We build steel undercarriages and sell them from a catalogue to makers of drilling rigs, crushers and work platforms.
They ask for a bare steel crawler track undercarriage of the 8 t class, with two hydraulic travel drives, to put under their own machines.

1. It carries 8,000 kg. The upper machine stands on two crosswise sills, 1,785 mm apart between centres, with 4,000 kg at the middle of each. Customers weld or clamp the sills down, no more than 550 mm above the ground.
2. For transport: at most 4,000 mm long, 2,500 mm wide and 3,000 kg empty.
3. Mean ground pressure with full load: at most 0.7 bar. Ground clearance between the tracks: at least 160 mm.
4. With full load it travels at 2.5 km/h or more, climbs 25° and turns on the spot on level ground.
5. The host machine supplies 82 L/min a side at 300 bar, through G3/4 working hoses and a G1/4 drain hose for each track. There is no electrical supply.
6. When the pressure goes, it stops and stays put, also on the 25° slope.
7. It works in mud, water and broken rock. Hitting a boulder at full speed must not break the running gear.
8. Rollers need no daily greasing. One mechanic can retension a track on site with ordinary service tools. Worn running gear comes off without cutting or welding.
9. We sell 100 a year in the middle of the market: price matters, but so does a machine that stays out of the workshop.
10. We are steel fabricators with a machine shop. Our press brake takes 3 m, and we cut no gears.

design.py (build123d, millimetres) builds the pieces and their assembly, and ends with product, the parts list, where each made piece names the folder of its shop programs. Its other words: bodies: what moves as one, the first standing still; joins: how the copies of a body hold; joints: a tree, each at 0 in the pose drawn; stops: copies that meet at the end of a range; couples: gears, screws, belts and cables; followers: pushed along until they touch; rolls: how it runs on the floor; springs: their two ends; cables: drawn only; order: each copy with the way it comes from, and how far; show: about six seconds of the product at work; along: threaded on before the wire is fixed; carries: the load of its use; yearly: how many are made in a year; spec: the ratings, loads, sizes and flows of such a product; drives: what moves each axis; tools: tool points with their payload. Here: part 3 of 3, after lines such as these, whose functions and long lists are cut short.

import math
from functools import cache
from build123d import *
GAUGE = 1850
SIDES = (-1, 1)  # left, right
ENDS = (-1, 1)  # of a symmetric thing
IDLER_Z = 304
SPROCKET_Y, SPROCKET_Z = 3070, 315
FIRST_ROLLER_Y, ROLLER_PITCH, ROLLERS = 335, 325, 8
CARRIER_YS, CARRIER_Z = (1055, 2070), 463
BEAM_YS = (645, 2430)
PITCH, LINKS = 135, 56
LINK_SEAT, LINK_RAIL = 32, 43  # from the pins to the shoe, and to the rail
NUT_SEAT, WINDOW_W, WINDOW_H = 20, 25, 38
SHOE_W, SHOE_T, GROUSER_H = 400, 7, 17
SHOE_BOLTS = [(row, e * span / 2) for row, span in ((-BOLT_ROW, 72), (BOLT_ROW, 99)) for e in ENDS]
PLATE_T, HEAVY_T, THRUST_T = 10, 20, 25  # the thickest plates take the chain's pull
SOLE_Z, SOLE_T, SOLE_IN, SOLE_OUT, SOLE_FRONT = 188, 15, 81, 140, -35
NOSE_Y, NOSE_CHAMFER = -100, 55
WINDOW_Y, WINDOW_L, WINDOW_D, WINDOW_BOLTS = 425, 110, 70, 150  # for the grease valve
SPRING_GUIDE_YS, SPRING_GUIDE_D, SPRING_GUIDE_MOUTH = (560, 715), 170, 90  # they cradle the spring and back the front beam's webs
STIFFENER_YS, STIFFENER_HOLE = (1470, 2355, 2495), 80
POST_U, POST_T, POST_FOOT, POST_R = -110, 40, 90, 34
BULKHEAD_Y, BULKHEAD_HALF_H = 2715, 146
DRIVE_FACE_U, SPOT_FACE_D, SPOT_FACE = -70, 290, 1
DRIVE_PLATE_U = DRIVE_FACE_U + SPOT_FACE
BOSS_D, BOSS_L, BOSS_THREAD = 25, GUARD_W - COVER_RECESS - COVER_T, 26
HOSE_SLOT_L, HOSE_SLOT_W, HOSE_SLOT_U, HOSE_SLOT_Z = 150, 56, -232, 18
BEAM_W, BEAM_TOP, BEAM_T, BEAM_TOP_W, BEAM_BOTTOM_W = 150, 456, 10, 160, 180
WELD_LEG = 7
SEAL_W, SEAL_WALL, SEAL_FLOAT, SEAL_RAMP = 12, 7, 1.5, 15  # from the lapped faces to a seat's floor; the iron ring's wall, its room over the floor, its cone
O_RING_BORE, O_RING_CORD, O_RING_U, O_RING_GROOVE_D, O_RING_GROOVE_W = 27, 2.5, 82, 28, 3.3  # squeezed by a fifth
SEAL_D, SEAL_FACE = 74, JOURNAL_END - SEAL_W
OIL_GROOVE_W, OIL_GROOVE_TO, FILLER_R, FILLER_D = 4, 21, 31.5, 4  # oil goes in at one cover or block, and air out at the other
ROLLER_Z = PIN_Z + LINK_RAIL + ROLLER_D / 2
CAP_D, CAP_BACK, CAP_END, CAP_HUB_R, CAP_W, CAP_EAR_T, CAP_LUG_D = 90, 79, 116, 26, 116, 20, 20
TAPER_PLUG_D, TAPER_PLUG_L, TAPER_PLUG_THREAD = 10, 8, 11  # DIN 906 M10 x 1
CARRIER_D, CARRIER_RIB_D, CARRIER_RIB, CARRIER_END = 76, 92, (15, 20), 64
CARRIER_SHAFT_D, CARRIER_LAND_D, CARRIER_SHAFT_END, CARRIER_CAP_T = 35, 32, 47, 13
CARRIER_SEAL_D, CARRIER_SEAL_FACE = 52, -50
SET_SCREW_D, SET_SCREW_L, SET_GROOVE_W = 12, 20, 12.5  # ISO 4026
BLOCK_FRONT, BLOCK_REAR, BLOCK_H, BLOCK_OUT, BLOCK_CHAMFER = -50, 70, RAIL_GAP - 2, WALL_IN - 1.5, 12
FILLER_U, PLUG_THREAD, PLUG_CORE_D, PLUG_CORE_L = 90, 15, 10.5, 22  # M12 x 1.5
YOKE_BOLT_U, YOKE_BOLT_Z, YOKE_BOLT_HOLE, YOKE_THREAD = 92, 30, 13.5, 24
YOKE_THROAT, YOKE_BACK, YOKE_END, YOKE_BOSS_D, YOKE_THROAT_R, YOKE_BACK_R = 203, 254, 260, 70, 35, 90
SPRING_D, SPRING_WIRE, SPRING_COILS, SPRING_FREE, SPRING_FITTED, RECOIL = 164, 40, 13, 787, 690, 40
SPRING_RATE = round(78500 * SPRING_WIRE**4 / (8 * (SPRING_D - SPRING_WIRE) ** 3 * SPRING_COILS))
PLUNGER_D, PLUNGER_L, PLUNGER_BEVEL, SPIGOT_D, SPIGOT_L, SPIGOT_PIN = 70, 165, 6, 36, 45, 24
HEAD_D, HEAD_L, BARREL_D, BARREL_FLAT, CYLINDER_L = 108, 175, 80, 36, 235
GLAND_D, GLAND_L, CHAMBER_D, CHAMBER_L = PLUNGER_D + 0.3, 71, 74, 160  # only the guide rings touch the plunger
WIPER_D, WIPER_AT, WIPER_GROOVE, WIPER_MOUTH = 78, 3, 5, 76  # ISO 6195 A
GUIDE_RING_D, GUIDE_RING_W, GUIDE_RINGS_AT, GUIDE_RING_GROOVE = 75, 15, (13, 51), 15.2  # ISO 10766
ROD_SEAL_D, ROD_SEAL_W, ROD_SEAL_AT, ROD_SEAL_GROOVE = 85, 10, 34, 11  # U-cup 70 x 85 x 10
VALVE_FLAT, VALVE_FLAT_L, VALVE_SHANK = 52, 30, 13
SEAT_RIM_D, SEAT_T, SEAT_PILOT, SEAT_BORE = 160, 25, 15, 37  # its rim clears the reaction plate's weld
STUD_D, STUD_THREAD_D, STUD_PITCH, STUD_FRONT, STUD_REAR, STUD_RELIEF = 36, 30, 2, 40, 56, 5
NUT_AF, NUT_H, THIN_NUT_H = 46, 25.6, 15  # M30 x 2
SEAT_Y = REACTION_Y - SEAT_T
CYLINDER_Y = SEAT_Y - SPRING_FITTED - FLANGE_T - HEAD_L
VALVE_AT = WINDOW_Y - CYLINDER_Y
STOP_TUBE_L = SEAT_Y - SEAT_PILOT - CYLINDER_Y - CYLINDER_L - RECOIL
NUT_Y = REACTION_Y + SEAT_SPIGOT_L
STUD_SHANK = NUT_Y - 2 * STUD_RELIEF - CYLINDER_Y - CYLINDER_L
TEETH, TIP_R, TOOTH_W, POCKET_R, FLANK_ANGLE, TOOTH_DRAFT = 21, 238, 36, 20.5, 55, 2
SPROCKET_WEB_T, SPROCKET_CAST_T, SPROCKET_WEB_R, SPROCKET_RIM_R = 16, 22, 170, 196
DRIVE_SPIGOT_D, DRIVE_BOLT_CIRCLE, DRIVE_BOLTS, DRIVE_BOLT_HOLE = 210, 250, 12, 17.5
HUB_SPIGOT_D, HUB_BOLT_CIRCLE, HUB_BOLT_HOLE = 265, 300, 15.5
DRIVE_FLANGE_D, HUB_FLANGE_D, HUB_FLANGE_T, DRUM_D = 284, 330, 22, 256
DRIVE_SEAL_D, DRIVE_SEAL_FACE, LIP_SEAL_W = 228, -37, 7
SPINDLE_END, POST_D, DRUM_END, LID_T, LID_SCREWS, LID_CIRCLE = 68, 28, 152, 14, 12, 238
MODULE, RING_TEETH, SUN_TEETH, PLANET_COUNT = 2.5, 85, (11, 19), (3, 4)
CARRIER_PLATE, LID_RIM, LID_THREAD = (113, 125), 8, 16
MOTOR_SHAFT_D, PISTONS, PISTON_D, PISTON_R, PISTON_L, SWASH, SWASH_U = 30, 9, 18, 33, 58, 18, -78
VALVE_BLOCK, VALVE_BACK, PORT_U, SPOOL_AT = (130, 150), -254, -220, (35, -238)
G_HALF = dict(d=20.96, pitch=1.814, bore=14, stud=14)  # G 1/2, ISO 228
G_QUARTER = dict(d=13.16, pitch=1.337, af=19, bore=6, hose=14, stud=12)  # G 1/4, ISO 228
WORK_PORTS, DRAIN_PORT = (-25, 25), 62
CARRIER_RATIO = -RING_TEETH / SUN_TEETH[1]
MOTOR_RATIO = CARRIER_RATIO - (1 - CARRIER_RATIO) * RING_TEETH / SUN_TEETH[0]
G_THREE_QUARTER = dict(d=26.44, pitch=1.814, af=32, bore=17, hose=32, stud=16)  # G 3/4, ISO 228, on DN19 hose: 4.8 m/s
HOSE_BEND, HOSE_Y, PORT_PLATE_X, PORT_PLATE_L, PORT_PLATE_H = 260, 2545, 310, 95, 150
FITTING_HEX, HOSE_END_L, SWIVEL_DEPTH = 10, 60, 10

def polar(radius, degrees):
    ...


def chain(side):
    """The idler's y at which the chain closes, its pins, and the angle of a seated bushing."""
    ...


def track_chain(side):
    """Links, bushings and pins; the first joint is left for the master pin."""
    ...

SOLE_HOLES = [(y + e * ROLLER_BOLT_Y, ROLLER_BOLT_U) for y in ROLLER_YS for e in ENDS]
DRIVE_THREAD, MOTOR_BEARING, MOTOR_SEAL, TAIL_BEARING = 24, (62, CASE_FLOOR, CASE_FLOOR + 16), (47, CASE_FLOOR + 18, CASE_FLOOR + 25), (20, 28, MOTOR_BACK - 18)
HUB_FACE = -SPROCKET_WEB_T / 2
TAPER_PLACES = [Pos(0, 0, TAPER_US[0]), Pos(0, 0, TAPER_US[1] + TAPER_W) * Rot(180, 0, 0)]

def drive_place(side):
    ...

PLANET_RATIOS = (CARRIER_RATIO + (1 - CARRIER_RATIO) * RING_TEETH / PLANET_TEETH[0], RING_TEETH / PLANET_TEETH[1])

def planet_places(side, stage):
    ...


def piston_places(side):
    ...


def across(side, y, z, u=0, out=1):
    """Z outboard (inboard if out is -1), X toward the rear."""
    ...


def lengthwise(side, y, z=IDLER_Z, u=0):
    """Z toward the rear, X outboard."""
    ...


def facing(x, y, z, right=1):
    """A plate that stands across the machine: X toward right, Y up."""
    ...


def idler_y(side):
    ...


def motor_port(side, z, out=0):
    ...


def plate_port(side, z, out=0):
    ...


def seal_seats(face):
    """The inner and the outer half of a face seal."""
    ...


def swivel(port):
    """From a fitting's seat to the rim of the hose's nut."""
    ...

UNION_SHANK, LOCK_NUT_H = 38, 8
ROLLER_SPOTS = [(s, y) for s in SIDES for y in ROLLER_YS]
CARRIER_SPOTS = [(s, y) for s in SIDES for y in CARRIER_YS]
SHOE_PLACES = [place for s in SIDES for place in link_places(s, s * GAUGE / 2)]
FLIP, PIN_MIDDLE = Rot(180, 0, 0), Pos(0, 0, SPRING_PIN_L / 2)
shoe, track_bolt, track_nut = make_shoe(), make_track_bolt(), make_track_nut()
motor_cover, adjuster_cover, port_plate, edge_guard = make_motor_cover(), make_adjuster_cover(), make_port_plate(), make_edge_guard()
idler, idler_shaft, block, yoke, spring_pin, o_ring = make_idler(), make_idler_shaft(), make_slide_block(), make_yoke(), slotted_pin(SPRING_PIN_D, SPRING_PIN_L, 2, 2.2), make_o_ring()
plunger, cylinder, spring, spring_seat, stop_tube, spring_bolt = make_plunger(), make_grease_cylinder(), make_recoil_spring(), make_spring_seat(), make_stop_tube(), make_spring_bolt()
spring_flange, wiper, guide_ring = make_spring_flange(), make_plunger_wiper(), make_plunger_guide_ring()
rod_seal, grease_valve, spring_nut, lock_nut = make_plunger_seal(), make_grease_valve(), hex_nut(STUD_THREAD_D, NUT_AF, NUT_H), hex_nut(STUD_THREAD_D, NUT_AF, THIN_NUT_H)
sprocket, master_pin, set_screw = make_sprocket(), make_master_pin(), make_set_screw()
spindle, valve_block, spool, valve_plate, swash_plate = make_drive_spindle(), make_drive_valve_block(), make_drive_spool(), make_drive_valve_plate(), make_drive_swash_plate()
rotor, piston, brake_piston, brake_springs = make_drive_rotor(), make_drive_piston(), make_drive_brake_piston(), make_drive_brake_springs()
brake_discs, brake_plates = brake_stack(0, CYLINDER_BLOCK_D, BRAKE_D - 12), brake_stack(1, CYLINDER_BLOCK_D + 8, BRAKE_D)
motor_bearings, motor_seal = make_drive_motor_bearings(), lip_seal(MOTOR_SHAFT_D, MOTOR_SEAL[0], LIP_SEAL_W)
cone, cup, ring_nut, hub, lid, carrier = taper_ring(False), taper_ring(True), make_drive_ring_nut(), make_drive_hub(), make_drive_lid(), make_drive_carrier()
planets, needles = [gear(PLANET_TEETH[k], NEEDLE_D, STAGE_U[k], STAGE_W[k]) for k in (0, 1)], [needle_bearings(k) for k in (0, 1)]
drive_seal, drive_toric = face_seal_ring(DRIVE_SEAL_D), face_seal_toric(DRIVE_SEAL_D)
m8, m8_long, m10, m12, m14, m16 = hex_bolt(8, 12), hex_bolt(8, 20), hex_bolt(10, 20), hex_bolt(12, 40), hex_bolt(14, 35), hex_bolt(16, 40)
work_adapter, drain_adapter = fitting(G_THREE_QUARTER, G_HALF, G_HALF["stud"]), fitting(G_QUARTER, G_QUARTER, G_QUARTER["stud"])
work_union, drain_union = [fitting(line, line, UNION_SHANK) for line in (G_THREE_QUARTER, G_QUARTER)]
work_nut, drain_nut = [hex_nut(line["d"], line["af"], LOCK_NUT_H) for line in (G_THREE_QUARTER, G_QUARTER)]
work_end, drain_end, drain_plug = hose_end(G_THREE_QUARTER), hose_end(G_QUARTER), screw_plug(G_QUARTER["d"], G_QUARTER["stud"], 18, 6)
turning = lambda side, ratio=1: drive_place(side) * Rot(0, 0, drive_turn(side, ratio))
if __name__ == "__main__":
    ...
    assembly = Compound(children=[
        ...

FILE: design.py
        *[Pos(s * GAUGE / 2, idler_y(s) + YOKE_END - SPIGOT_PIN, IDLER_Z) * PIN_MIDDLE * spring_pin for s in SIDES],  # Plunger pin
        *[lengthwise(s, CYLINDER_Y) * cylinder for s in SIDES],  # Grease cylinder
        *[lengthwise(s, CYLINDER_Y + ROD_SEAL_AT) * rod_seal for s in SIDES],  # Plunger seal
        *[lengthwise(s, CYLINDER_Y + WIPER_AT) * wiper for s in SIDES],  # Plunger wiper
        *[lengthwise(s, CYLINDER_Y + at) * guide_ring for s in SIDES for at in GUIDE_RINGS_AT],  # Plunger guide ring
        *[lengthwise(s, CYLINDER_Y + HEAD_L) * spring_flange for s in SIDES],  # Spring flange
        *[across(s, WINDOW_Y, IDLER_Z, VALVE_FLAT) * grease_valve for s in SIDES],  # Grease valve
        *[lengthwise(s, SEAT_Y - SPRING_FITTED) * spring for s in SIDES],  # Recoil spring
        *[lengthwise(s, SEAT_Y) * spring_seat for s in SIDES],  # Spring seat
        *[lengthwise(s, SEAT_Y - SEAT_PILOT - STOP_TUBE_L) * stop_tube for s in SIDES],  # Stop tube
        *[lengthwise(s, CYLINDER_Y + CYLINDER_L) * spring_bolt for s in SIDES],  # Spring bolt
        *[lengthwise(s, NUT_Y) * spring_nut for s in SIDES],  # Spring nut
        *[lengthwise(s, NUT_Y + NUT_H) * lock_nut for s in SIDES],  # Spring lock nut
        *[drive_place(s) * spindle for s in SIDES],  # Drive spindle
        *[drive_place(s) * valve_block for s in SIDES],  # Drive valve block
        *[drive_place(s) * spool for s in SIDES],  # Drive counterbalance spool
        *[drive_place(s) * valve_plate for s in SIDES],  # Drive valve plate
        *[drive_place(s) * swash_plate for s in SIDES],  # Drive swash plate
        *[drive_place(s) * motor_bearings for s in SIDES],  # Drive motor bearings
        *[drive_place(s) * Pos(0, 0, MOTOR_SEAL[2]) * FLIP * motor_seal for s in SIDES],  # Drive shaft seal
        *[drive_place(s) * brake_plates for s in SIDES],  # Drive brake plates
        *[drive_place(s) * brake_piston for s in SIDES],  # Drive brake piston
        *[drive_place(s) * brake_springs for s in SIDES],  # Drive brake springs
        *[drive_place(s) * brake_discs for s in SIDES],  # Drive brake discs
        *[turning(s, MOTOR_RATIO) * rotor for s in SIDES],  # Drive rotor
        *[place * piston for s in SIDES for place in piston_places(s)],  # Drive piston
        *[turning(s, CARRIER_RATIO) * carrier for s in SIDES],  # Drive planet carrier
        *[place * planets[0] for s in SIDES for place in planet_places(s, 0)],  # Drive first planet
        *[place * planets[1] for s in SIDES for place in planet_places(s, 1)],  # Drive second planet
        *[turning(s, CARRIER_RATIO) * needles[0] for s in SIDES],  # Drive first needle bearings
        *[drive_place(s) * needles[1] for s in SIDES],  # Drive second needle bearings
        *[drive_place(s) * place * cone for s in SIDES for place in TAPER_PLACES],  # Drive bearing cone
        *[drive_place(s) * place * cup for s in SIDES for place in TAPER_PLACES],  # Drive bearing cup
        *[drive_place(s) * ring_nut for s in SIDES],  # Drive ring nut
        *[drive_place(s) * seal_seats(DRIVE_SEAL_FACE)[0] * drive_seal for s in SIDES],  # Drive fixed seal ring
        *[drive_place(s) * seal_seats(DRIVE_SEAL_FACE)[1] * drive_seal for s in SIDES],  # Drive turning seal ring
        *[drive_place(s) * seat * drive_toric for s in SIDES for seat in seal_seats(DRIVE_SEAL_FACE)],  # Drive face seal toric
        *[turning(s) * hub for s in SIDES],  # Drive hub
        *[turning(s) * lid for s in SIDES],  # Drive lid
        *[turning(s) * Pos(polar(LID_CIRCLE / 2, k * 360 / LID_SCREWS)) * Pos(0, 0, DRUM_END + LID_RIM) * m8_long for s in SIDES for k in range(LID_SCREWS)],  # Drive lid bolt
        *[drive_place(s) * Pos(polar(DRIVE_BOLT_CIRCLE / 2, (k + 0.5) * 360 / DRIVE_BOLTS)) * Pos(0, 0, DRIVE_PLATE_U - HEAVY_T) * FLIP * m16 for s in SIDES for k in range(DRIVE_BOLTS)],  # Drive bolt
        *[turning(s) * sprocket for s in SIDES],  # Sprocket
        *[turning(s) * Pos(polar(HUB_BOLT_CIRCLE / 2, k * 360 / DRIVE_BOLTS)) * Pos(0, 0, SPROCKET_WEB_T / 2) * m14 for s in SIDES for k in range(DRIVE_BOLTS)],  # Sprocket bolt
        *[motor_port(s, z) * work_adapter for s in SIDES for z in WORK_PORTS],  # Work adapter
        *[motor_port(s, DRAIN_PORT) * drain_adapter for s in SIDES],  # Drain adapter
        *[motor_port(s, -DRAIN_PORT) * drain_plug for s in SIDES],  # Drain plug
        *[plate_port(s, z) * work_union for s in SIDES for z in WORK_PORTS],  # Work union
        *[plate_port(s, DRAIN_PORT) * drain_union for s in SIDES],  # Drain union
        *[plate_port(s, z, -PLATE_T) * FLIP * work_nut for s in SIDES for z in WORK_PORTS],  # Work union nut
        *[plate_port(s, DRAIN_PORT, -PLATE_T) * FLIP * drain_nut for s in SIDES],  # Drain union nut
        *[port(s, z, swivel(G_THREE_QUARTER)) * work_end for s in SIDES for port in (motor_port, plate_port) for z in WORK_PORTS],  # Work hose end
        *[port(s, DRAIN_PORT, swivel(G_QUARTER)) * drain_end for s in SIDES for port in (motor_port, plate_port)],  # Drain hose end
        *[facing(s * (GAUGE / 2 + HOSE_SLOT_U), BULKHEAD_Y + THRUST_T / 2, SPROCKET_Z + HOSE_SLOT_Z) * edge_guard for s in SIDES],  # Edge guard
        Pos(-GAUGE / 2, 0, 0) * track_chain(-1),  # Left chain-1
        Pos(GAUGE / 2, 0, 0) * track_chain(1),  # Right chain-1
        *[across(s, chain(s)[1][0].X, chain(s)[1][0].Y) * master_pin for s in SIDES],  # Master pin
        *[place * Pos(0, 0, LINK_SEAT) * shoe for place in SHOE_PLACES],  # Shoe
        *[place * Pos(*hole, LINK_SEAT + SHOE_T) * track_bolt for place in SHOE_PLACES for hole in SHOE_BOLTS],  # Track bolt
        *[place * Pos(*hole, NUT_SEAT) * track_nut for place in SHOE_PLACES for hole in SHOE_BOLTS],  # Track nut
    ])


# ======== Product

PAINT, STEEL, ZINC, BLACK = "#232427 paint", "steel", "zinc steel", "blackened steel"
S355, S235, C45, ALLOY = "structural steel S355", "mild steel S235", "steel C45", "alloy steel 42CrMo4"
SIDE_NAMES = {-1: "left", 1: "right"}
X_AXIS, Y_AXIS, Z_AXIS = Vector(1, 0, 0), Vector(0, 1, 0), Vector(0, 0, 1)
TRAVEL_DRIVE = "hydraulic travel drive: axial piston motor 50 cm3, 300 bar, with spring brake and planetary gearbox 1:46.8, 10000 Nm"
TRACK_GROUP = f"track group: sealed track chain, {PITCH} mm pitch, {LINKS} links, with {SHOE_W} mm triple-grouser shoes of rolled and hardened 25MnB, bolted on with M12x1.25 class 12.9"


def thread(male, d, pitch, start, end):
    return {"male": male, "d": d, "pitch": pitch, "from": tuple(start), "to": tuple(end)}


def along_z(male, d, pitch, start, end, at=(0, 0)):
    x, y = tuple(at)[:2]
    return thread(male, d, pitch, (x, y, start), (x, y, end))


def made(name, material=S355, finish=PAINT, **more):
    return {name: {"folder": name.lower().replace(" ", "_"), "material": material, "finish": finish, **more}}


def bought(name, what, finish=ZINC, material="steel", **more):
    return {name: {"bought": what, "material": material, "finish": finish, **more}}


def in_drive(name, finish=STEEL, material="steel", **more):
    return bought("Drive " + name, TRAVEL_DRIVE, finish, material, **more)


def port_threads(port, *spans):
    return [along_z(male, port["d"], port["pitch"], a, b) for male, a, b in spans]


def hose_fittings(name, dn, size, line, port_size, port):
    stud = (True, FITTING_HEX, FITTING_HEX + line["stud"])
    return {**bought(f"{name} adapter", f"hydraulic adapter {port_size} male with ED seal x {size} male, 400 bar", threads=port_threads(line, stud) + port_threads(port, (True, 0, -port["stud"]))),
            **bought(f"{name} union", f"hydraulic bulkhead union {size}, 400 bar", threads=port_threads(line, stud, (True, 0, -UNION_SHANK))),
            **bought(f"{name} union nut", f"bulkhead lock nut {size}", threads=port_threads(line, (False, 0, LOCK_NUT_H))),
            **bought(f"{name} hose end", f"crimped hose end {dn}, {size} swivel, 350 bar", threads=port_threads(line, (False, 0, SWIVEL_DEPTH)))}


def face_seal(ring, toric, seal_d, grams):
    what = f"metal face seal {seal_d - 2 * SEAL_WALL} x {seal_d} x {2 * (SEAL_W - SEAL_FLOAT):g} with NBR rings"
    return {**bought(ring, what, "grey steel", "cast iron", grams=grams[0]), **bought(toric, what, "black rubber", "rubber NBR", grams=grams[1])}


# 42CrMo4 comes quenched and tempered, as bar and as castings. The ISO 4017 bolts are class 10.9; they and the set screws go in with threadlocker.
PIECES = {
    **{name: entry for plate in ("Left track frame", "Right track frame", "Sole plate", "Sole tie", "Nose plate", "Guide rail", "Stiffener", "Spring guide", "Reaction plate", "Chain guide", "Guide rib",
                                 "Carrier post", "Bulkhead", "Drive plate", "Drive rib", "Motor guard", "Cover boss", "Beam top", "Beam web", "Beam bottom", "Beam diaphragm", "Port plate",
                                 "Spring flange", "Spring seat", "Stop tube") for name, entry in made(plate).items()},
    **made("Motor cover", S235), **made("Adjuster cover", S235),
    **made("Master pin", ALLOY, BLACK), **made("Sprocket", ALLOY), **made("Idler", ALLOY), **made("Idler shaft", ALLOY, STEEL),
    **made("Slide block", S355), **made("Yoke", ALLOY), **made("Plunger", C45, "chrome"), **made("Grease cylinder", C45), **made("Spring bolt", ALLOY, BLACK),
    **made("Roller half", C45), **made("Roller shaft", ALLOY, STEEL), **made("Roller cover", "cast steel"), **made("Bush", "phosphor bronze", "bronze"),
    **made("Carrier shell", C45), **made("Carrier shaft", C45, BLACK), **made("Carrier collar", S235), **made("Carrier cap", S235),
    **bought("Left chain", TRACK_GROUP, PAINT), **bought("Right chain", TRACK_GROUP, PAINT), **bought("Shoe", TRACK_GROUP, PAINT),
    **bought("Track bolt", TRACK_GROUP, PAINT, threads=[along_z(True, 12, 1.25, -12, -35)]), **bought("Track nut", TRACK_GROUP, PAINT, threads=[along_z(False, 12, 1.25, 0, -12)]),
    **{name: {"bought": f"ISO4017 {size}", "finish": BLACK} for name, size in (("Roller bolt", "M14x35"), ("Sprocket bolt", "M14x35"), ("Drive bolt", "M16x40"), ("Yoke bolt", "M12x40"),
                                                                             ("Motor cover bolt", "M10x20"), ("Adjuster cover bolt", "M8x12"), ("Drive lid bolt", "M8x20"))},
    **face_seal("Face seal ring", "Face seal toric", SEAL_D, (65, 9)), **face_seal("Carrier seal", "Carrier seal toric", CARRIER_SEAL_D, (43, 6)),
    **{name: entry for plug in ("Oil plug", "Carrier oil plug") for name, entry in bought(plug, "taper screw plug DIN906 M10x1, steel, hexagon socket 5", BLACK, grams=3.9,
                                                                                        threads=[along_z(True, TAPER_PLUG_D, 1, 0, -TAPER_PLUG_L)]).items()},
    # The seal under a collar is drawn as part of its plug
    **bought("Idler oil plug", "screw plug DIN908 M12x1.5, steel, hexagon socket 6, with NBR seal", threads=[along_z(True, 12, 1.5, 0, -12)]),
    **{name: {"bought": f"ORING {O_RING_BORE}x{O_RING_CORD}", "material": "rubber NBR"} for name in ("Roller O-ring", "Idler O-ring")},
    **bought("Roller pin", "slotted spring pin ISO 8752 8 x 50, heavy duty, 42.76 kN", "oiled spring steel", "spring steel", grams=11),
    **bought("Carrier circlip", "shaft circlip DIN 471 25 x 1.2, groove 23.9 x 1.3", "blackened spring steel", "spring steel", grams=1.8),
    "Carrier screw": {"bought": f"ISO4026 M{SET_SCREW_D}x{SET_SCREW_L}", "finish": BLACK},
    "Bearing inner ring": {"bought": "BEARING 6205"}, "Bearing outer ring": {"bought": "BEARING 6205"},
    **{name: entry for pin in ("Idler pin", "Plunger pin") for name, entry in bought(pin, "slotted spring pin ISO 8752 10 x 60, heavy duty, 70.16 kN", "oiled spring steel", "spring steel", grams=22).items()},
    **bought("Plunger seal", f"hydraulic rod seal {PLUNGER_D} x {ROD_SEAL_D} x {ROD_SEAL_W}, polyurethane u-cup with anti-extrusion ring, 500 bar", "blue", "TPU", grams=18),
    **bought("Plunger wiper", f"rod wiper {PLUNGER_D} x {WIPER_D} x {WIPER_GROOVE}, polyurethane, for an ISO 6195 A groove", "blue", "TPU", grams=6),
    **bought("Plunger guide ring", f"split guide ring {PLUNGER_D} x {GUIDE_RING_D} x {GUIDE_RING_W}, fabric-reinforced phenolic", "brown plastic", "phenolic laminate", grams=11),
    **bought("Recoil spring", f"track recoil spring, compression, hot-coiled 60Si2CrV, wire {SPRING_WIRE}, outer {SPRING_D}, {SPRING_COILS} active coils, free length {SPRING_FREE}, {SPRING_RATE} N/mm, "
             "ends closed and ground, shot peened and preset", PAINT, "spring steel", grams=57000),
    **bought("Grease valve", "track adjuster grease valve M14x1.5 with ball check, nipple and sealing ring", threads=[along_z(True, 14, 1.5, 0, -VALVE_SHANK)]),
    **bought("Spring nut", "hexagon nut ISO 8673 M30x2, class 10", threads=[along_z(False, STUD_THREAD_D, STUD_PITCH, 0, NUT_H)]),
    **bought("Spring lock nut", "thin nut ISO 8675 M30x2", threads=[along_z(False, STUD_THREAD_D, STUD_PITCH, 0, THIN_NUT_H)]),
    **in_drive("spindle", PAINT, "ductile iron", threads=[along_z(False, 16, 2, DRIVE_FACE_U, DRIVE_FACE_U + DRIVE_THREAD, polar(DRIVE_BOLT_CIRCLE / 2, (k + 0.5) * 360 / DRIVE_BOLTS)) for k in range(DRIVE_BOLTS)]),
    **in_drive("hub", PAINT, threads=[along_z(False, 14, 2, HUB_FACE, HUB_FACE - HUB_FLANGE_T, polar(HUB_BOLT_CIRCLE / 2, k * 360 / DRIVE_BOLTS)) for k in range(DRIVE_BOLTS)]
               + [along_z(False, 8, 1.25, DRUM_END, DRUM_END - LID_THREAD, polar(LID_CIRCLE / 2, k * 360 / LID_SCREWS)) for k in range(LID_SCREWS)]),
    **in_drive("valve block", PAINT, "ductile iron", threads=[thread(False, port["d"], port["pitch"], (-VALVE_BLOCK[0] / 2, y, PORT_U), (port["stud"] + 3 - VALVE_BLOCK[0] / 2, y, PORT_U))
                                                              for port, ys in ((G_HALF, WORK_PORTS), (G_QUARTER, (-DRAIN_PORT, DRAIN_PORT))) for y in ys]),
    **in_drive("lid", PAINT, "ductile iron"), **in_drive("valve plate", "bronze", "phosphor bronze"), **in_drive("brake discs", "bronze"), **in_drive("shaft seal", "black rubber", "rubber"),
    **in_drive("face seal toric", "black rubber", "rubber NBR"),
    **{name: entry for part in ("counterbalance spool", "swash plate", "motor bearings", "brake plates", "brake piston", "brake springs", "rotor", "piston", "planet carrier", "first planet", "second planet",
                                "first needle bearings", "second needle bearings", "bearing cone", "bearing cup", "ring nut", "fixed seal ring", "turning seal ring") for name, entry in in_drive(part).items()},
    **hose_fittings("Work", "DN19", "G3/4", G_THREE_QUARTER, "G1/2", G_HALF), **hose_fittings("Drain", "DN6", "G1/4", G_QUARTER, "G1/4", G_QUARTER),
    **bought("Drain plug", "screw plug DIN908 G1/4, steel, hexagon socket 6, with NBR seal", threads=port_threads(G_QUARTER, (True, 0, -G_QUARTER["stud"]))),
    **bought("Weld beads", f"MAG welding wire ISO 14341 G3Si1, laid as {WELD_LEG} mm fillets", PAINT),
    **bought("Edge guard", f"rubber edge protection profile for {THRUST_T} mm plate", "black rubber", "rubber"),
}

for name, threads in {
    "Sole plate": [along_z(False, 14, 2, 0, SOLE_T, at) for at in SOLE_HOLES],
    "Carrier post": [thread(False, SET_SCREW_D, 1.75, (0, POST_R, POST_T / 2), (0, CARRIER_SHAFT_D / 2, POST_T / 2))],
    "Cover boss": [along_z(False, 10, 1.5, 0, -BOSS_THREAD)],
    "Roller cover": [along_z(False, TAPER_PLUG_D, 1, CAP_END, CAP_END - TAPER_PLUG_THREAD, (0, -FILLER_R))],
    "Carrier cap": [along_z(False, TAPER_PLUG_D, 1, CARRIER_END, CARRIER_END - CARRIER_CAP_T)],
    "Slide block": [thread(False, 12, 1.5, (BLOCK_FRONT, 0, FILLER_U), (BLOCK_FRONT + PLUG_THREAD, 0, FILLER_U)),
                    *[thread(False, 12, 1.75, (BLOCK_REAR, e * YOKE_BOLT_Z, YOKE_BOLT_U), (BLOCK_REAR - YOKE_THREAD, e * YOKE_BOLT_Z, YOKE_BOLT_U)) for e in ENDS]],
    "Grease cylinder": [along_z(False, STUD_THREAD_D, STUD_PITCH, CYLINDER_L, CYLINDER_L - STUD_FRONT - 4), thread(False, 14, 1.5, (VALVE_FLAT, 0, VALVE_AT), (CHAMBER_D / 2, 0, VALVE_AT))],
    "Spring bolt": [along_z(True, STUD_THREAD_D, STUD_PITCH, -STUD_RELIEF, -STUD_FRONT), along_z(True, STUD_THREAD_D, STUD_PITCH, STUD_SHANK + STUD_RELIEF, STUD_SHANK + STUD_REAR)],
}.items():
    PIECES[name]["threads"] = threads

BODIES, JOINS, JOINTS, COUPLES, FOLLOWERS, STOPS, SPRINGS, DRIVES, CABLES, ORDER = {"frame": []}, [], [], [], [], [], [], [], [], []


def nth(name, k, each=1):
    """The copies of a piece in the k-th assembly, which has each of them."""
    return [f"{name}-{k * each + n + 1}" for n in range(each)]


def join(kind, these, those):
    JOINS.extend([a, b, kind] for a in these for b in those)


def put(copies, way=None, travel=0, **more):
    step = {"put": [copies] if isinstance(copies, str) else list(copies), **more}
    return {**step, "from": tuple(way), "travel": travel} if way is not None else step


def group(name, steps):
    return {"group": name, "steps": steps}


def hinge(name, copies, at, on="frame"):
    BODIES[name] = copies
    JOINTS.append({"name": name, "type": "hinge", "on": on, "moves": name, "at": tuple(at), "axis": tuple(X_AXIS)})


def chain_of(side):
    return f"{SIDE_NAMES[side].title()} chain-1"


def on_chain(side, name, wheel):
    k = SIDES.index(side)
    COUPLES.append({"follows": name, "drive": f"{SIDE_NAMES[side]} sprocket", "between": [wheel, *nth("Sprocket", k)], "belt": chain_of(side)})


def bushed_wheel(k, wheel, shaft, caps, o_rings, pins, ways):
    """Joins and steps for the bushes, seals and pinned ends of a roller or idler; returns what turns, the seals' standing halves, and the steps."""
    bushes, rings, torics = nth("Bush", k, 2), nth("Face seal ring", k, 4), nth("Face seal toric", k, 4)
    steps = [put(wheel[0]), *[put(half, ways[1], 30) for half in wheel[1:]], *[put(bush, way, 80) for bush, way in zip(bushes, ways)], put(shaft, ways[1], 220),
             *[put(ring, way, 40) for ring, way in zip(o_rings, ways)]]
    join("press", [shaft], o_rings)  # stretched into their grooves
    for n, end, bush, cap, pin, way in zip((0, 2), (wheel[0], wheel[-1]), bushes, caps, pins, ways):
        join("press", [end], [bush, torics[n]])
        join("press", [cap], [torics[n + 1]])
        join("press", [cap, shaft], [pin])
        steps += [put([rings[n], torics[n]], way, 80), put([rings[n + 1], torics[n + 1]], way, 80), put(cap, way, 70)]
    return [*wheel, *bushes, *rings[0::2], *torics[0::2]], rings[1::2] + torics[1::2], steps


def weld_track_frame(k, side):
    """MAG fillet welds; the channel lies on its back while the inner pieces go in. The upper rails lie in its corners, and the lower ones are welded on a gauge bar."""
    name, out = SIDE_NAMES[side], X_AXIS * side
    channel, soles, rails = [f"{name.title()} track frame-1"], nth("Sole plate", k, 2), nth("Guide rail", k, 4)
    inner = nth("Stiffener", k, len(STIFFENER_YS)) + nth("Spring guide", k, len(SPRING_GUIDE_YS)) + nth("Reaction plate", k)
    guides, ribs, posts, nose = nth("Chain guide", k, 2), nth("Guide rib", k, 4), nth("Carrier post", k, 2), nth("Nose plate", k)
    bulkhead, plate, drive_ribs, bosses, guard = nth("Bulkhead", k), nth("Drive plate", k), nth("Drive rib", k, 2), nth("Cover boss", k, 4), nth("Motor guard", k)
    join("weld", channel, rails + inner + soles + posts + nose + bulkhead)
    for n in (0, 1):
        join("weld", [soles[n], guides[n]], ribs[2 * n:2 * n + 2])
        join("weld", [soles[n]], [guides[n], *bulkhead])
    join("weld", soles, nth("Sole tie", k))
    join("weld", bulkhead, plate + drive_ribs + guard)
    join("weld", plate, drive_ribs + bosses + guard)
    ORDER.append(group(f"{name} frame", [
        put(channel), put(inner, -Z_AXIS, 220), put(rails[:2], -Z_AXIS, 220), put(rails[2:], -Z_AXIS, 80), put(soles, -Z_AXIS, 40), put(guides + nth("Sole tie", k), -Z_AXIS, 40), put(ribs, -Z_AXIS, 130),
        put(nose + posts, Z_AXIS, 40), put(bulkhead, Y_AXIS, 40), put(plate, Y_AXIS, 40), put(drive_ribs, out, 220), put(bosses, -out, 200), put(guard, -out, 200)]))


def weld_beam(k):
    top, webs, bottom, diaphragms = nth("Beam top", k), nth("Beam web", k, 2), nth("Beam bottom", k), nth("Beam diaphragm", k, 2)
    join("weld", webs, top + bottom)
    join("weld", diaphragms, bottom + webs[:1])
    join("weld", webs + top, ["Left track frame-1", "Right track frame-1"])
    join("weld", bottom, ["Sole plate-2", "Sole plate-3"])  # MAG, fused through from below, with a sealing run on top of the flares
    steps = [put(bottom), put(webs[0], Z_AXIS, 40), put(diaphragms, Z_AXIS, 260), put(webs[1], Z_AXIS, 260), put(top, Z_AXIS, 60)]
    if k == 1:
        join("weld", webs[1:], nth("Port plate", 0, 2))
        steps.append(put(nth("Port plate", 0, 2), Y_AXIS, 40))
    ORDER.append(group(f"beam {k + 1}", steps))


def fit_roller(k, side, y):
    name, ways = f"{SIDE_NAMES[side]} roller {k % ROLLERS + 1}", [X_AXIS * side * e for e in ENDS]
    halves, (shaft,), covers, o_rings, pins, plugs = (nth(part, k, each) for part, each in (
        ("Roller half", 2), ("Roller shaft", 1), ("Roller cover", 2), ("Roller O-ring", 2), ("Roller pin", 2), ("Oil plug", 2)))
    turns, _, steps = bushed_wheel(k, halves, shaft, covers, o_rings, pins, ways)
    join("weld", halves[:1], halves[1:])  # MAG, round the waist, preheated, on a mandrel; the shell is then hardened and ground
    steps += [put(pins, Y_AXIS, 90), *[put(plug, way, 20) for plug, way in zip(plugs, ways)]]  # filled with SAE 30 oil
    ORDER.extend([group(name, steps), put("@" + name, -Z_AXIS, 60), put(nth("Roller bolt", k, 4), -Z_AXIS, 60)])
    hinge(name, turns, (side * GAUGE / 2, y, ROLLER_Z))
    on_chain(side, name, halves[1])


def fit_carrier_roller(k, side, y):
    name, out = f"{SIDE_NAMES[side]} carrier roller {k % len(CARRIER_YS) + 1}", X_AXIS * side
    shell, shaft, collar, cap, plug, ring, screw = (nth("Carrier " + part, k) for part in ("shell", "shaft", "collar", "cap", "oil plug", "circlip", "screw"))
    inner, outer = nth("Bearing inner ring", k, 2), nth("Bearing outer ring", k, 2)
    stands, turns = zip(nth("Carrier seal", k, 2), nth("Carrier seal toric", k, 2))
    join("press", shell, [*outer, *cap, turns[1]])
    join("press", shaft, inner + collar)
    join("press", collar, [stands[1]])
    join("snap", shaft, ring)
    ORDER.extend([group(f"{name} spindle", [put(shaft), put(collar, out, 130), put(stands, out, 130)]),
                  group(name, [put(shell), put([inner[0], outer[0]], -out, 60), put(turns, -out, 40), put(f"@{name} spindle", -out, 130), put([inner[1], outer[1]], out, 50), put(ring, out, 30),
                               put(cap, out, 30), put(plug, out, 20)]),  # filled with SAE 30 oil
                  put("@" + name, out, 60), put(screw, Z_AXIS, 30)])
    hinge(name, [*shell, *outer, *cap, *plug, *turns], (side * GAUGE / 2, y, CARRIER_Z))
    on_chain(side, name, shell[0])


def fit_drive(k, side):
    name, out, centre = SIDE_NAMES[side], X_AXIS * side, (side * GAUGE / 2, SPROCKET_Y, SPROCKET_Z)
    part = lambda what, each=1: nth("Drive " + what, k, each)
    seal = part("fixed seal ring") + part("turning seal ring") + part("face seal toric", 2)
    fixed = [copy for what in ("spindle", "valve block", "counterbalance spool", "valve plate", "swash plate", "motor bearings", "shaft seal", "brake plates", "brake piston", "brake springs",
                               "second needle bearings", "ring nut") for copy in part(what)] + part("bearing cone", 2) + seal[0::2]
    hub = part("hub") + part("lid") + part("bearing cup", 2) + seal[1::2]
    rotor, carrier, pistons = part("rotor") + part("brake discs"), part("planet carrier") + part("first needle bearings"), part("piston", PISTONS)
    planets = [part("first planet", PLANET_COUNT[0]), part("second planet", PLANET_COUNT[1])]
    sprocket, bolts = nth("Sprocket", k), nth("Sprocket bolt", k, DRIVE_BOLTS)
    axis = f"{name} sprocket"
    lid_bolts = part("lid bolt", LID_SCREWS)
    join("press", part("spindle"), part("shaft seal"))
    join("press", part("spindle") + seal[:1], seal[2:3])
    join("press", part("hub") + seal[1:2], seal[3:])
    join("press", part("valve block"), part("motor bearings"))
    hinge(axis, hub + lid_bolts + sprocket + bolts, centre)
    hinge(f"{name} motor", rotor, centre)
    hinge(f"{name} planet carrier", carrier, centre)
    geared = lambda follows, drive, ratio, a, b: COUPLES.append({"follows": follows, "drive": drive, "ratio": ratio, "between": [a, b], "unit": True})
    for stage, on in enumerate((f"{name} planet carrier", "frame")):
        for n, (planet, place) in enumerate(zip(planets[stage], planet_places(side, stage))):
            hinge(f"{name} planet {stage + 1}.{n + 1}", [planet], place.position, on)
            geared(f"{name} planet {stage + 1}.{n + 1}", axis, PLANET_RATIOS[stage] - (CARRIER_RATIO, 0)[stage], planet, hub[0])
    geared(f"{name} planet carrier", f"{name} planet 2.1", CARRIER_RATIO / PLANET_RATIOS[1], carrier[0], planets[1][0])
    geared(f"{name} motor", f"{name} planet 1.1", MOTOR_RATIO / (PLANET_RATIOS[0] - CARRIER_RATIO), rotor[0], planets[0][0])
    stroke = PISTON_R * math.tan(math.radians(SWASH))
    middle = SWASH_U - PISTON_D / 2 / math.cos(math.radians(SWASH))
    for n, (piston, place) in enumerate(zip(pistons, piston_places(side))):
        joint, now = f"{name} piston {n + 1}", side * place.position.X - GAUGE / 2 - middle
        BODIES[joint] = [piston]
        JOINTS.append({"name": joint, "type": "slide", "on": f"{name} motor", "moves": joint, "at": tuple(place.position), "axis": tuple(out), "range": [-stroke - now - 0.5, stroke - now + 0.5]})
        FOLLOWERS.append({"joint": joint, "between": [piston, *part("swash plate")], "toward": 1})
    DRIVES.append({"joint": axis, "by": [fixed[0], hub[0]], "rated": 10000, "peak": 10600, "speed": 200, "brake": True})
    # The drive comes from its maker shut and filled, its lid bolts included
    ORDER.extend([put(fixed + hub + rotor + carrier + pistons + planets[0] + planets[1], out, 400), put(lid_bolts, out, 30), put(part("bolt", DRIVE_BOLTS), -out, 240), put(sprocket, out, 220), put(bolts, out, 50)])


def fit_tensioner(k, side):
    name, out, at = SIDE_NAMES[side], X_AXIS * side, lambda y: (side * GAUGE / 2, y, IDLER_Z)
    idler, shaft, yoke, plunger, plunger_pin = (nth(part, k) for part in ("Idler", "Idler shaft", "Yoke", "Plunger", "Plunger pin"))
    blocks, pins, bolts, o_rings, plugs = nth("Slide block", k, 2), nth("Idler pin", k, 2), nth("Yoke bolt", k, 4), nth("Idler O-ring", k, 2), nth("Idler oil plug", k, 2)
    cylinder, seal, wiper, valve, flange, spring, seat, tube, stud, nut, lock_nut = (nth(part, k) for part in (
        "Grease cylinder", "Plunger seal", "Plunger wiper", "Grease valve", "Spring flange", "Recoil spring", "Spring seat", "Stop tube", "Spring bolt", "Spring nut", "Spring lock nut"))
    guide_rings = nth("Plunger guide ring", k, 2)
    turns, rings, steps = bushed_wheel(len(ROLLER_SPOTS) + k, idler, shaft[0], blocks, o_rings, pins, [out * e for e in ENDS])
    join("press", yoke + plunger, plunger_pin)
    join("press", cylinder, seal + wiper)
    join("snap", cylinder, guide_rings)
    join("weld", seat, tube)
    # The bolt is locked into the cylinder with threadlocker. A press shortens the spring to its fitted length before the nuts go on
    ORDER.extend([
        group(f"{name} spring seat", [put(seat), put(tube, -Y_AXIS, 30)]),
        group(f"{name} idler unit", steps + [put(pins, Z_AXIS, 90), put(plugs, -Y_AXIS, 20), put(yoke, Y_AXIS, 150), put(bolts, Y_AXIS, 60), put(plunger, Y_AXIS, 60), put(plunger_pin, Z_AXIS, 80)]),
        group(f"{name} tensioner", [put(cylinder), put(guide_rings[1], -Y_AXIS, 80), put(seal, -Y_AXIS, 60), put(guide_rings[0], -Y_AXIS, 40), put(wiper, -Y_AXIS, 20), put(valve, out, 30),
                                    put(flange, Y_AXIS, 80), put(stud, Y_AXIS, 60), put(spring, Y_AXIS, SPRING_FITTED + 120), put(f"@{name} spring seat", Y_AXIS, STUD_SHANK + 50),
                                    put(nut, Y_AXIS, 60), put(lock_nut, Y_AXIS, 40), put(f"@{name} idler unit", -Y_AXIS, PLUNGER_L)]),
        put(f"@{name} tensioner", -Y_AXIS, NUT_Y - NOSE_Y + 80)])
    BODIES[f"{name} recoil"] = cylinder + seal + wiper + guide_rings + valve + flange + stud + nut + lock_nut
    BODIES[f"{name} adjuster"] = shaft + blocks + pins + rings + o_rings + plugs + yoke + bolts + plunger + plunger_pin
    slack = CYLINDER_Y + CHAMBER_L - PLUNGER_L - YOKE_END - idler_y(side)
    # Grease behind the valve's ball check holds the adjuster, and the taut chain ends its range here; it has 45 more forward for a worn chain
    JOINTS.extend([{"name": f"{name} recoil", "type": "slide", "on": "frame", "moves": f"{name} recoil", "at": at(CYLINDER_Y), "axis": tuple(Y_AXIS), "range": [0, RECOIL], "holds_by": "load"},
                   {"name": f"{name} adjuster", "type": "slide", "on": f"{name} recoil", "moves": f"{name} adjuster", "at": at(idler_y(side)), "axis": tuple(Y_AXIS), "range": [0, slack], "holds_by": "load"}])
    hinge(f"{name} idler", turns, at(idler_y(side)), f"{name} adjuster")
    on_chain(side, f"{name} idler", idler[0])
    STOPS.extend({"joint": f"{name} {joint}", "at": end, "between": pair} for joint, end, pair in (
        ("recoil", 0, nut + seat), ("recoil", RECOIL, cylinder + tube), ("adjuster", 0, [*idler, chain_of(side)]), ("adjuster", slack, plunger + cylinder)))
    SPRINGS.append({"copy": spring[0], "from": [f"{name} recoil", at(SEAT_Y - SPRING_FITTED)], "to": ["frame", at(SEAT_Y)]})


def fit_hoses(k, side):
    out = X_AXIS * side
    work_ends, drain_ends = nth("Work hose end", k, 4), nth("Drain hose end", k, 2)
    join("snap", nth("Bulkhead", k), nth("Edge guard", k))
    # The ends come crimped on their hoses, which are drawn through the bulkhead with them
    ORDER.extend([put(nth("Edge guard", k), -Y_AXIS, 40), put(nth("Work adapter", k, 2) + nth("Drain adapter", k) + nth("Drain plug", k), path=[(0, -30, 0), tuple(-out * 150)]),
                  put(nth("Work union", k, 2) + nth("Drain union", k), out, 50), put(nth("Work union nut", k, 2) + nth("Drain union nut", k), -out, 40),
                  put(work_ends[:2] + drain_ends[:1], path=[(0, -25, 0), tuple(-out * 150)]), put(work_ends[2:] + drain_ends[1:], out, 25)])
    for z, port in [*((z, G_THREE_QUARTER) for z in WORK_PORTS), (DRAIN_PORT, G_QUARTER)]:
        x, height, tail = side * (GAUGE / 2 + PORT_U), SPROCKET_Z + z, swivel(port) + HOSE_END_L
        points = [(motor_port(side, z, tail).position, -Y_AXIS), ((x, HOSE_Y + HOSE_BEND, height), -Y_AXIS), ((x - side * HOSE_BEND, HOSE_Y, height), -out), (plate_port(side, z, tail).position, -out)]
        CABLES.append({"d": port["hose"], "finish": "black rubber", "through": [["frame", tuple(at), tuple(way)] for at, way in points]})


def fit_track(k, side):
    """With the frame on stands, the track is wound round the wheels as it comes, shoes and all, and is closed by its master pin."""
    bolts = LINKS * len(SHOE_BOLTS)
    join("press", [chain_of(side)], nth("Master pin", k))
    ORDER.extend([put([chain_of(side), *nth("Shoe", k, LINKS), *nth("Track bolt", k, bolts), *nth("Track nut", k, bolts)], in_place="wound"), put(nth("Master pin", k), X_AXIS * side, 280)])


def fit_covers(k, side):
    out = X_AXIS * side
    ORDER.extend([put(nth("Motor cover", k), -out, 30), put(nth("Motor cover bolt", k, 4), -out, 40), put(nth("Adjuster cover", k), out, 30), put(nth("Adjuster cover bolt", k, 2), out, 30)])


for k, side in enumerate(SIDES):
    weld_track_frame(k, side)
for k in range(len(BEAM_YS)):
    weld_beam(k)
ORDER.extend([put("@left frame"), put("@beam 1", X_AXIS, 100), put("@beam 2", X_AXIS, 100), put("@right frame", X_AXIS, 100), put("Weld beads-1", in_place="poured")])  # the beads are laid molten
join("weld", ["Weld beads-1"], ["Left track frame-1", "Right track frame-1"])
for k, spot in enumerate(ROLLER_SPOTS):
    fit_roller(k, *spot)
for k, spot in enumerate(CARRIER_SPOTS):
    fit_carrier_roller(k, *spot)
for fit in (fit_drive, fit_tensioner, fit_hoses, fit_track, fit_covers):
    for k, side in enumerate(SIDES):
        fit(k, side)


def travel(turns, seconds):
    return {"move": {"left sprocket": 360 * turns, "right sprocket": 360 * turns, "roll": turns * PITCH * TEETH / 2}, "seconds": seconds}


PAYLOAD_KG = 8000
product = {
    "name": "Steel crawler track undercarriage",
    "yearly": 100,
    "pieces": PIECES,
    "bodies": BODIES,
    "joins": JOINS,
    "joints": JOINTS,
    "stops": STOPS,
    "couples": COUPLES,
    "followers": FOLLOWERS,
    "springs": SPRINGS,
    "drives": DRIVES,
    "rolls": {"along": [0, -1, 0], "wheels": []},  # no wheel touches the floor: it runs on its shoes, and steers by driving the tracks unequally
    # The upper machine stands on both beams at once, and each takes half of the payload.
    "tools": [{"on": f"Beam top-{k + 1}", "at": [0, y, BEAM_TOP], "payload_kg": PAYLOAD_KG / len(BEAM_YS)} for k, y in enumerate(BEAM_YS)],
    "carries": [{"on": ["Beam top-1", "Beam top-2"], "newtons": 10 * PAYLOAD_KG}],
    # Supply: the host machine's pump and two reversing valves, 300 bar and 82 L/min a side, at the unions in the port plates.
    # Each motor: two DN19 hoses (SAE 100R13, 350 bar, least bend radius 240 on the inside) to its ports A and B, and a DN6 hose from its case drain to the tank.
    # Each brake: opened by the working pressure inside the valve block; the host's stop button centres the valves, and the springs close it.
    # There are no electrics, encoders or sensors.
    "cables": CABLES,
    "order": ORDER,
    "show": [travel(1, 3), {"move": {"left recoil": RECOIL, "right recoil": RECOIL}, "seconds": 0.4}, {"move": {"left recoil": 0, "right recoil": 0}, "seconds": 0.4}, travel(0, 3)],
    "spec": {"size": [2250, 3630, 600], "grams": 2350000,
             "loads": [{"in": "Grease cylinder-1", "bar": 400}, {"on": "Idler-1", "newtons": 139000, "way": [0, 1, 0]}]},  # a blow that drives the idler to its stop
}
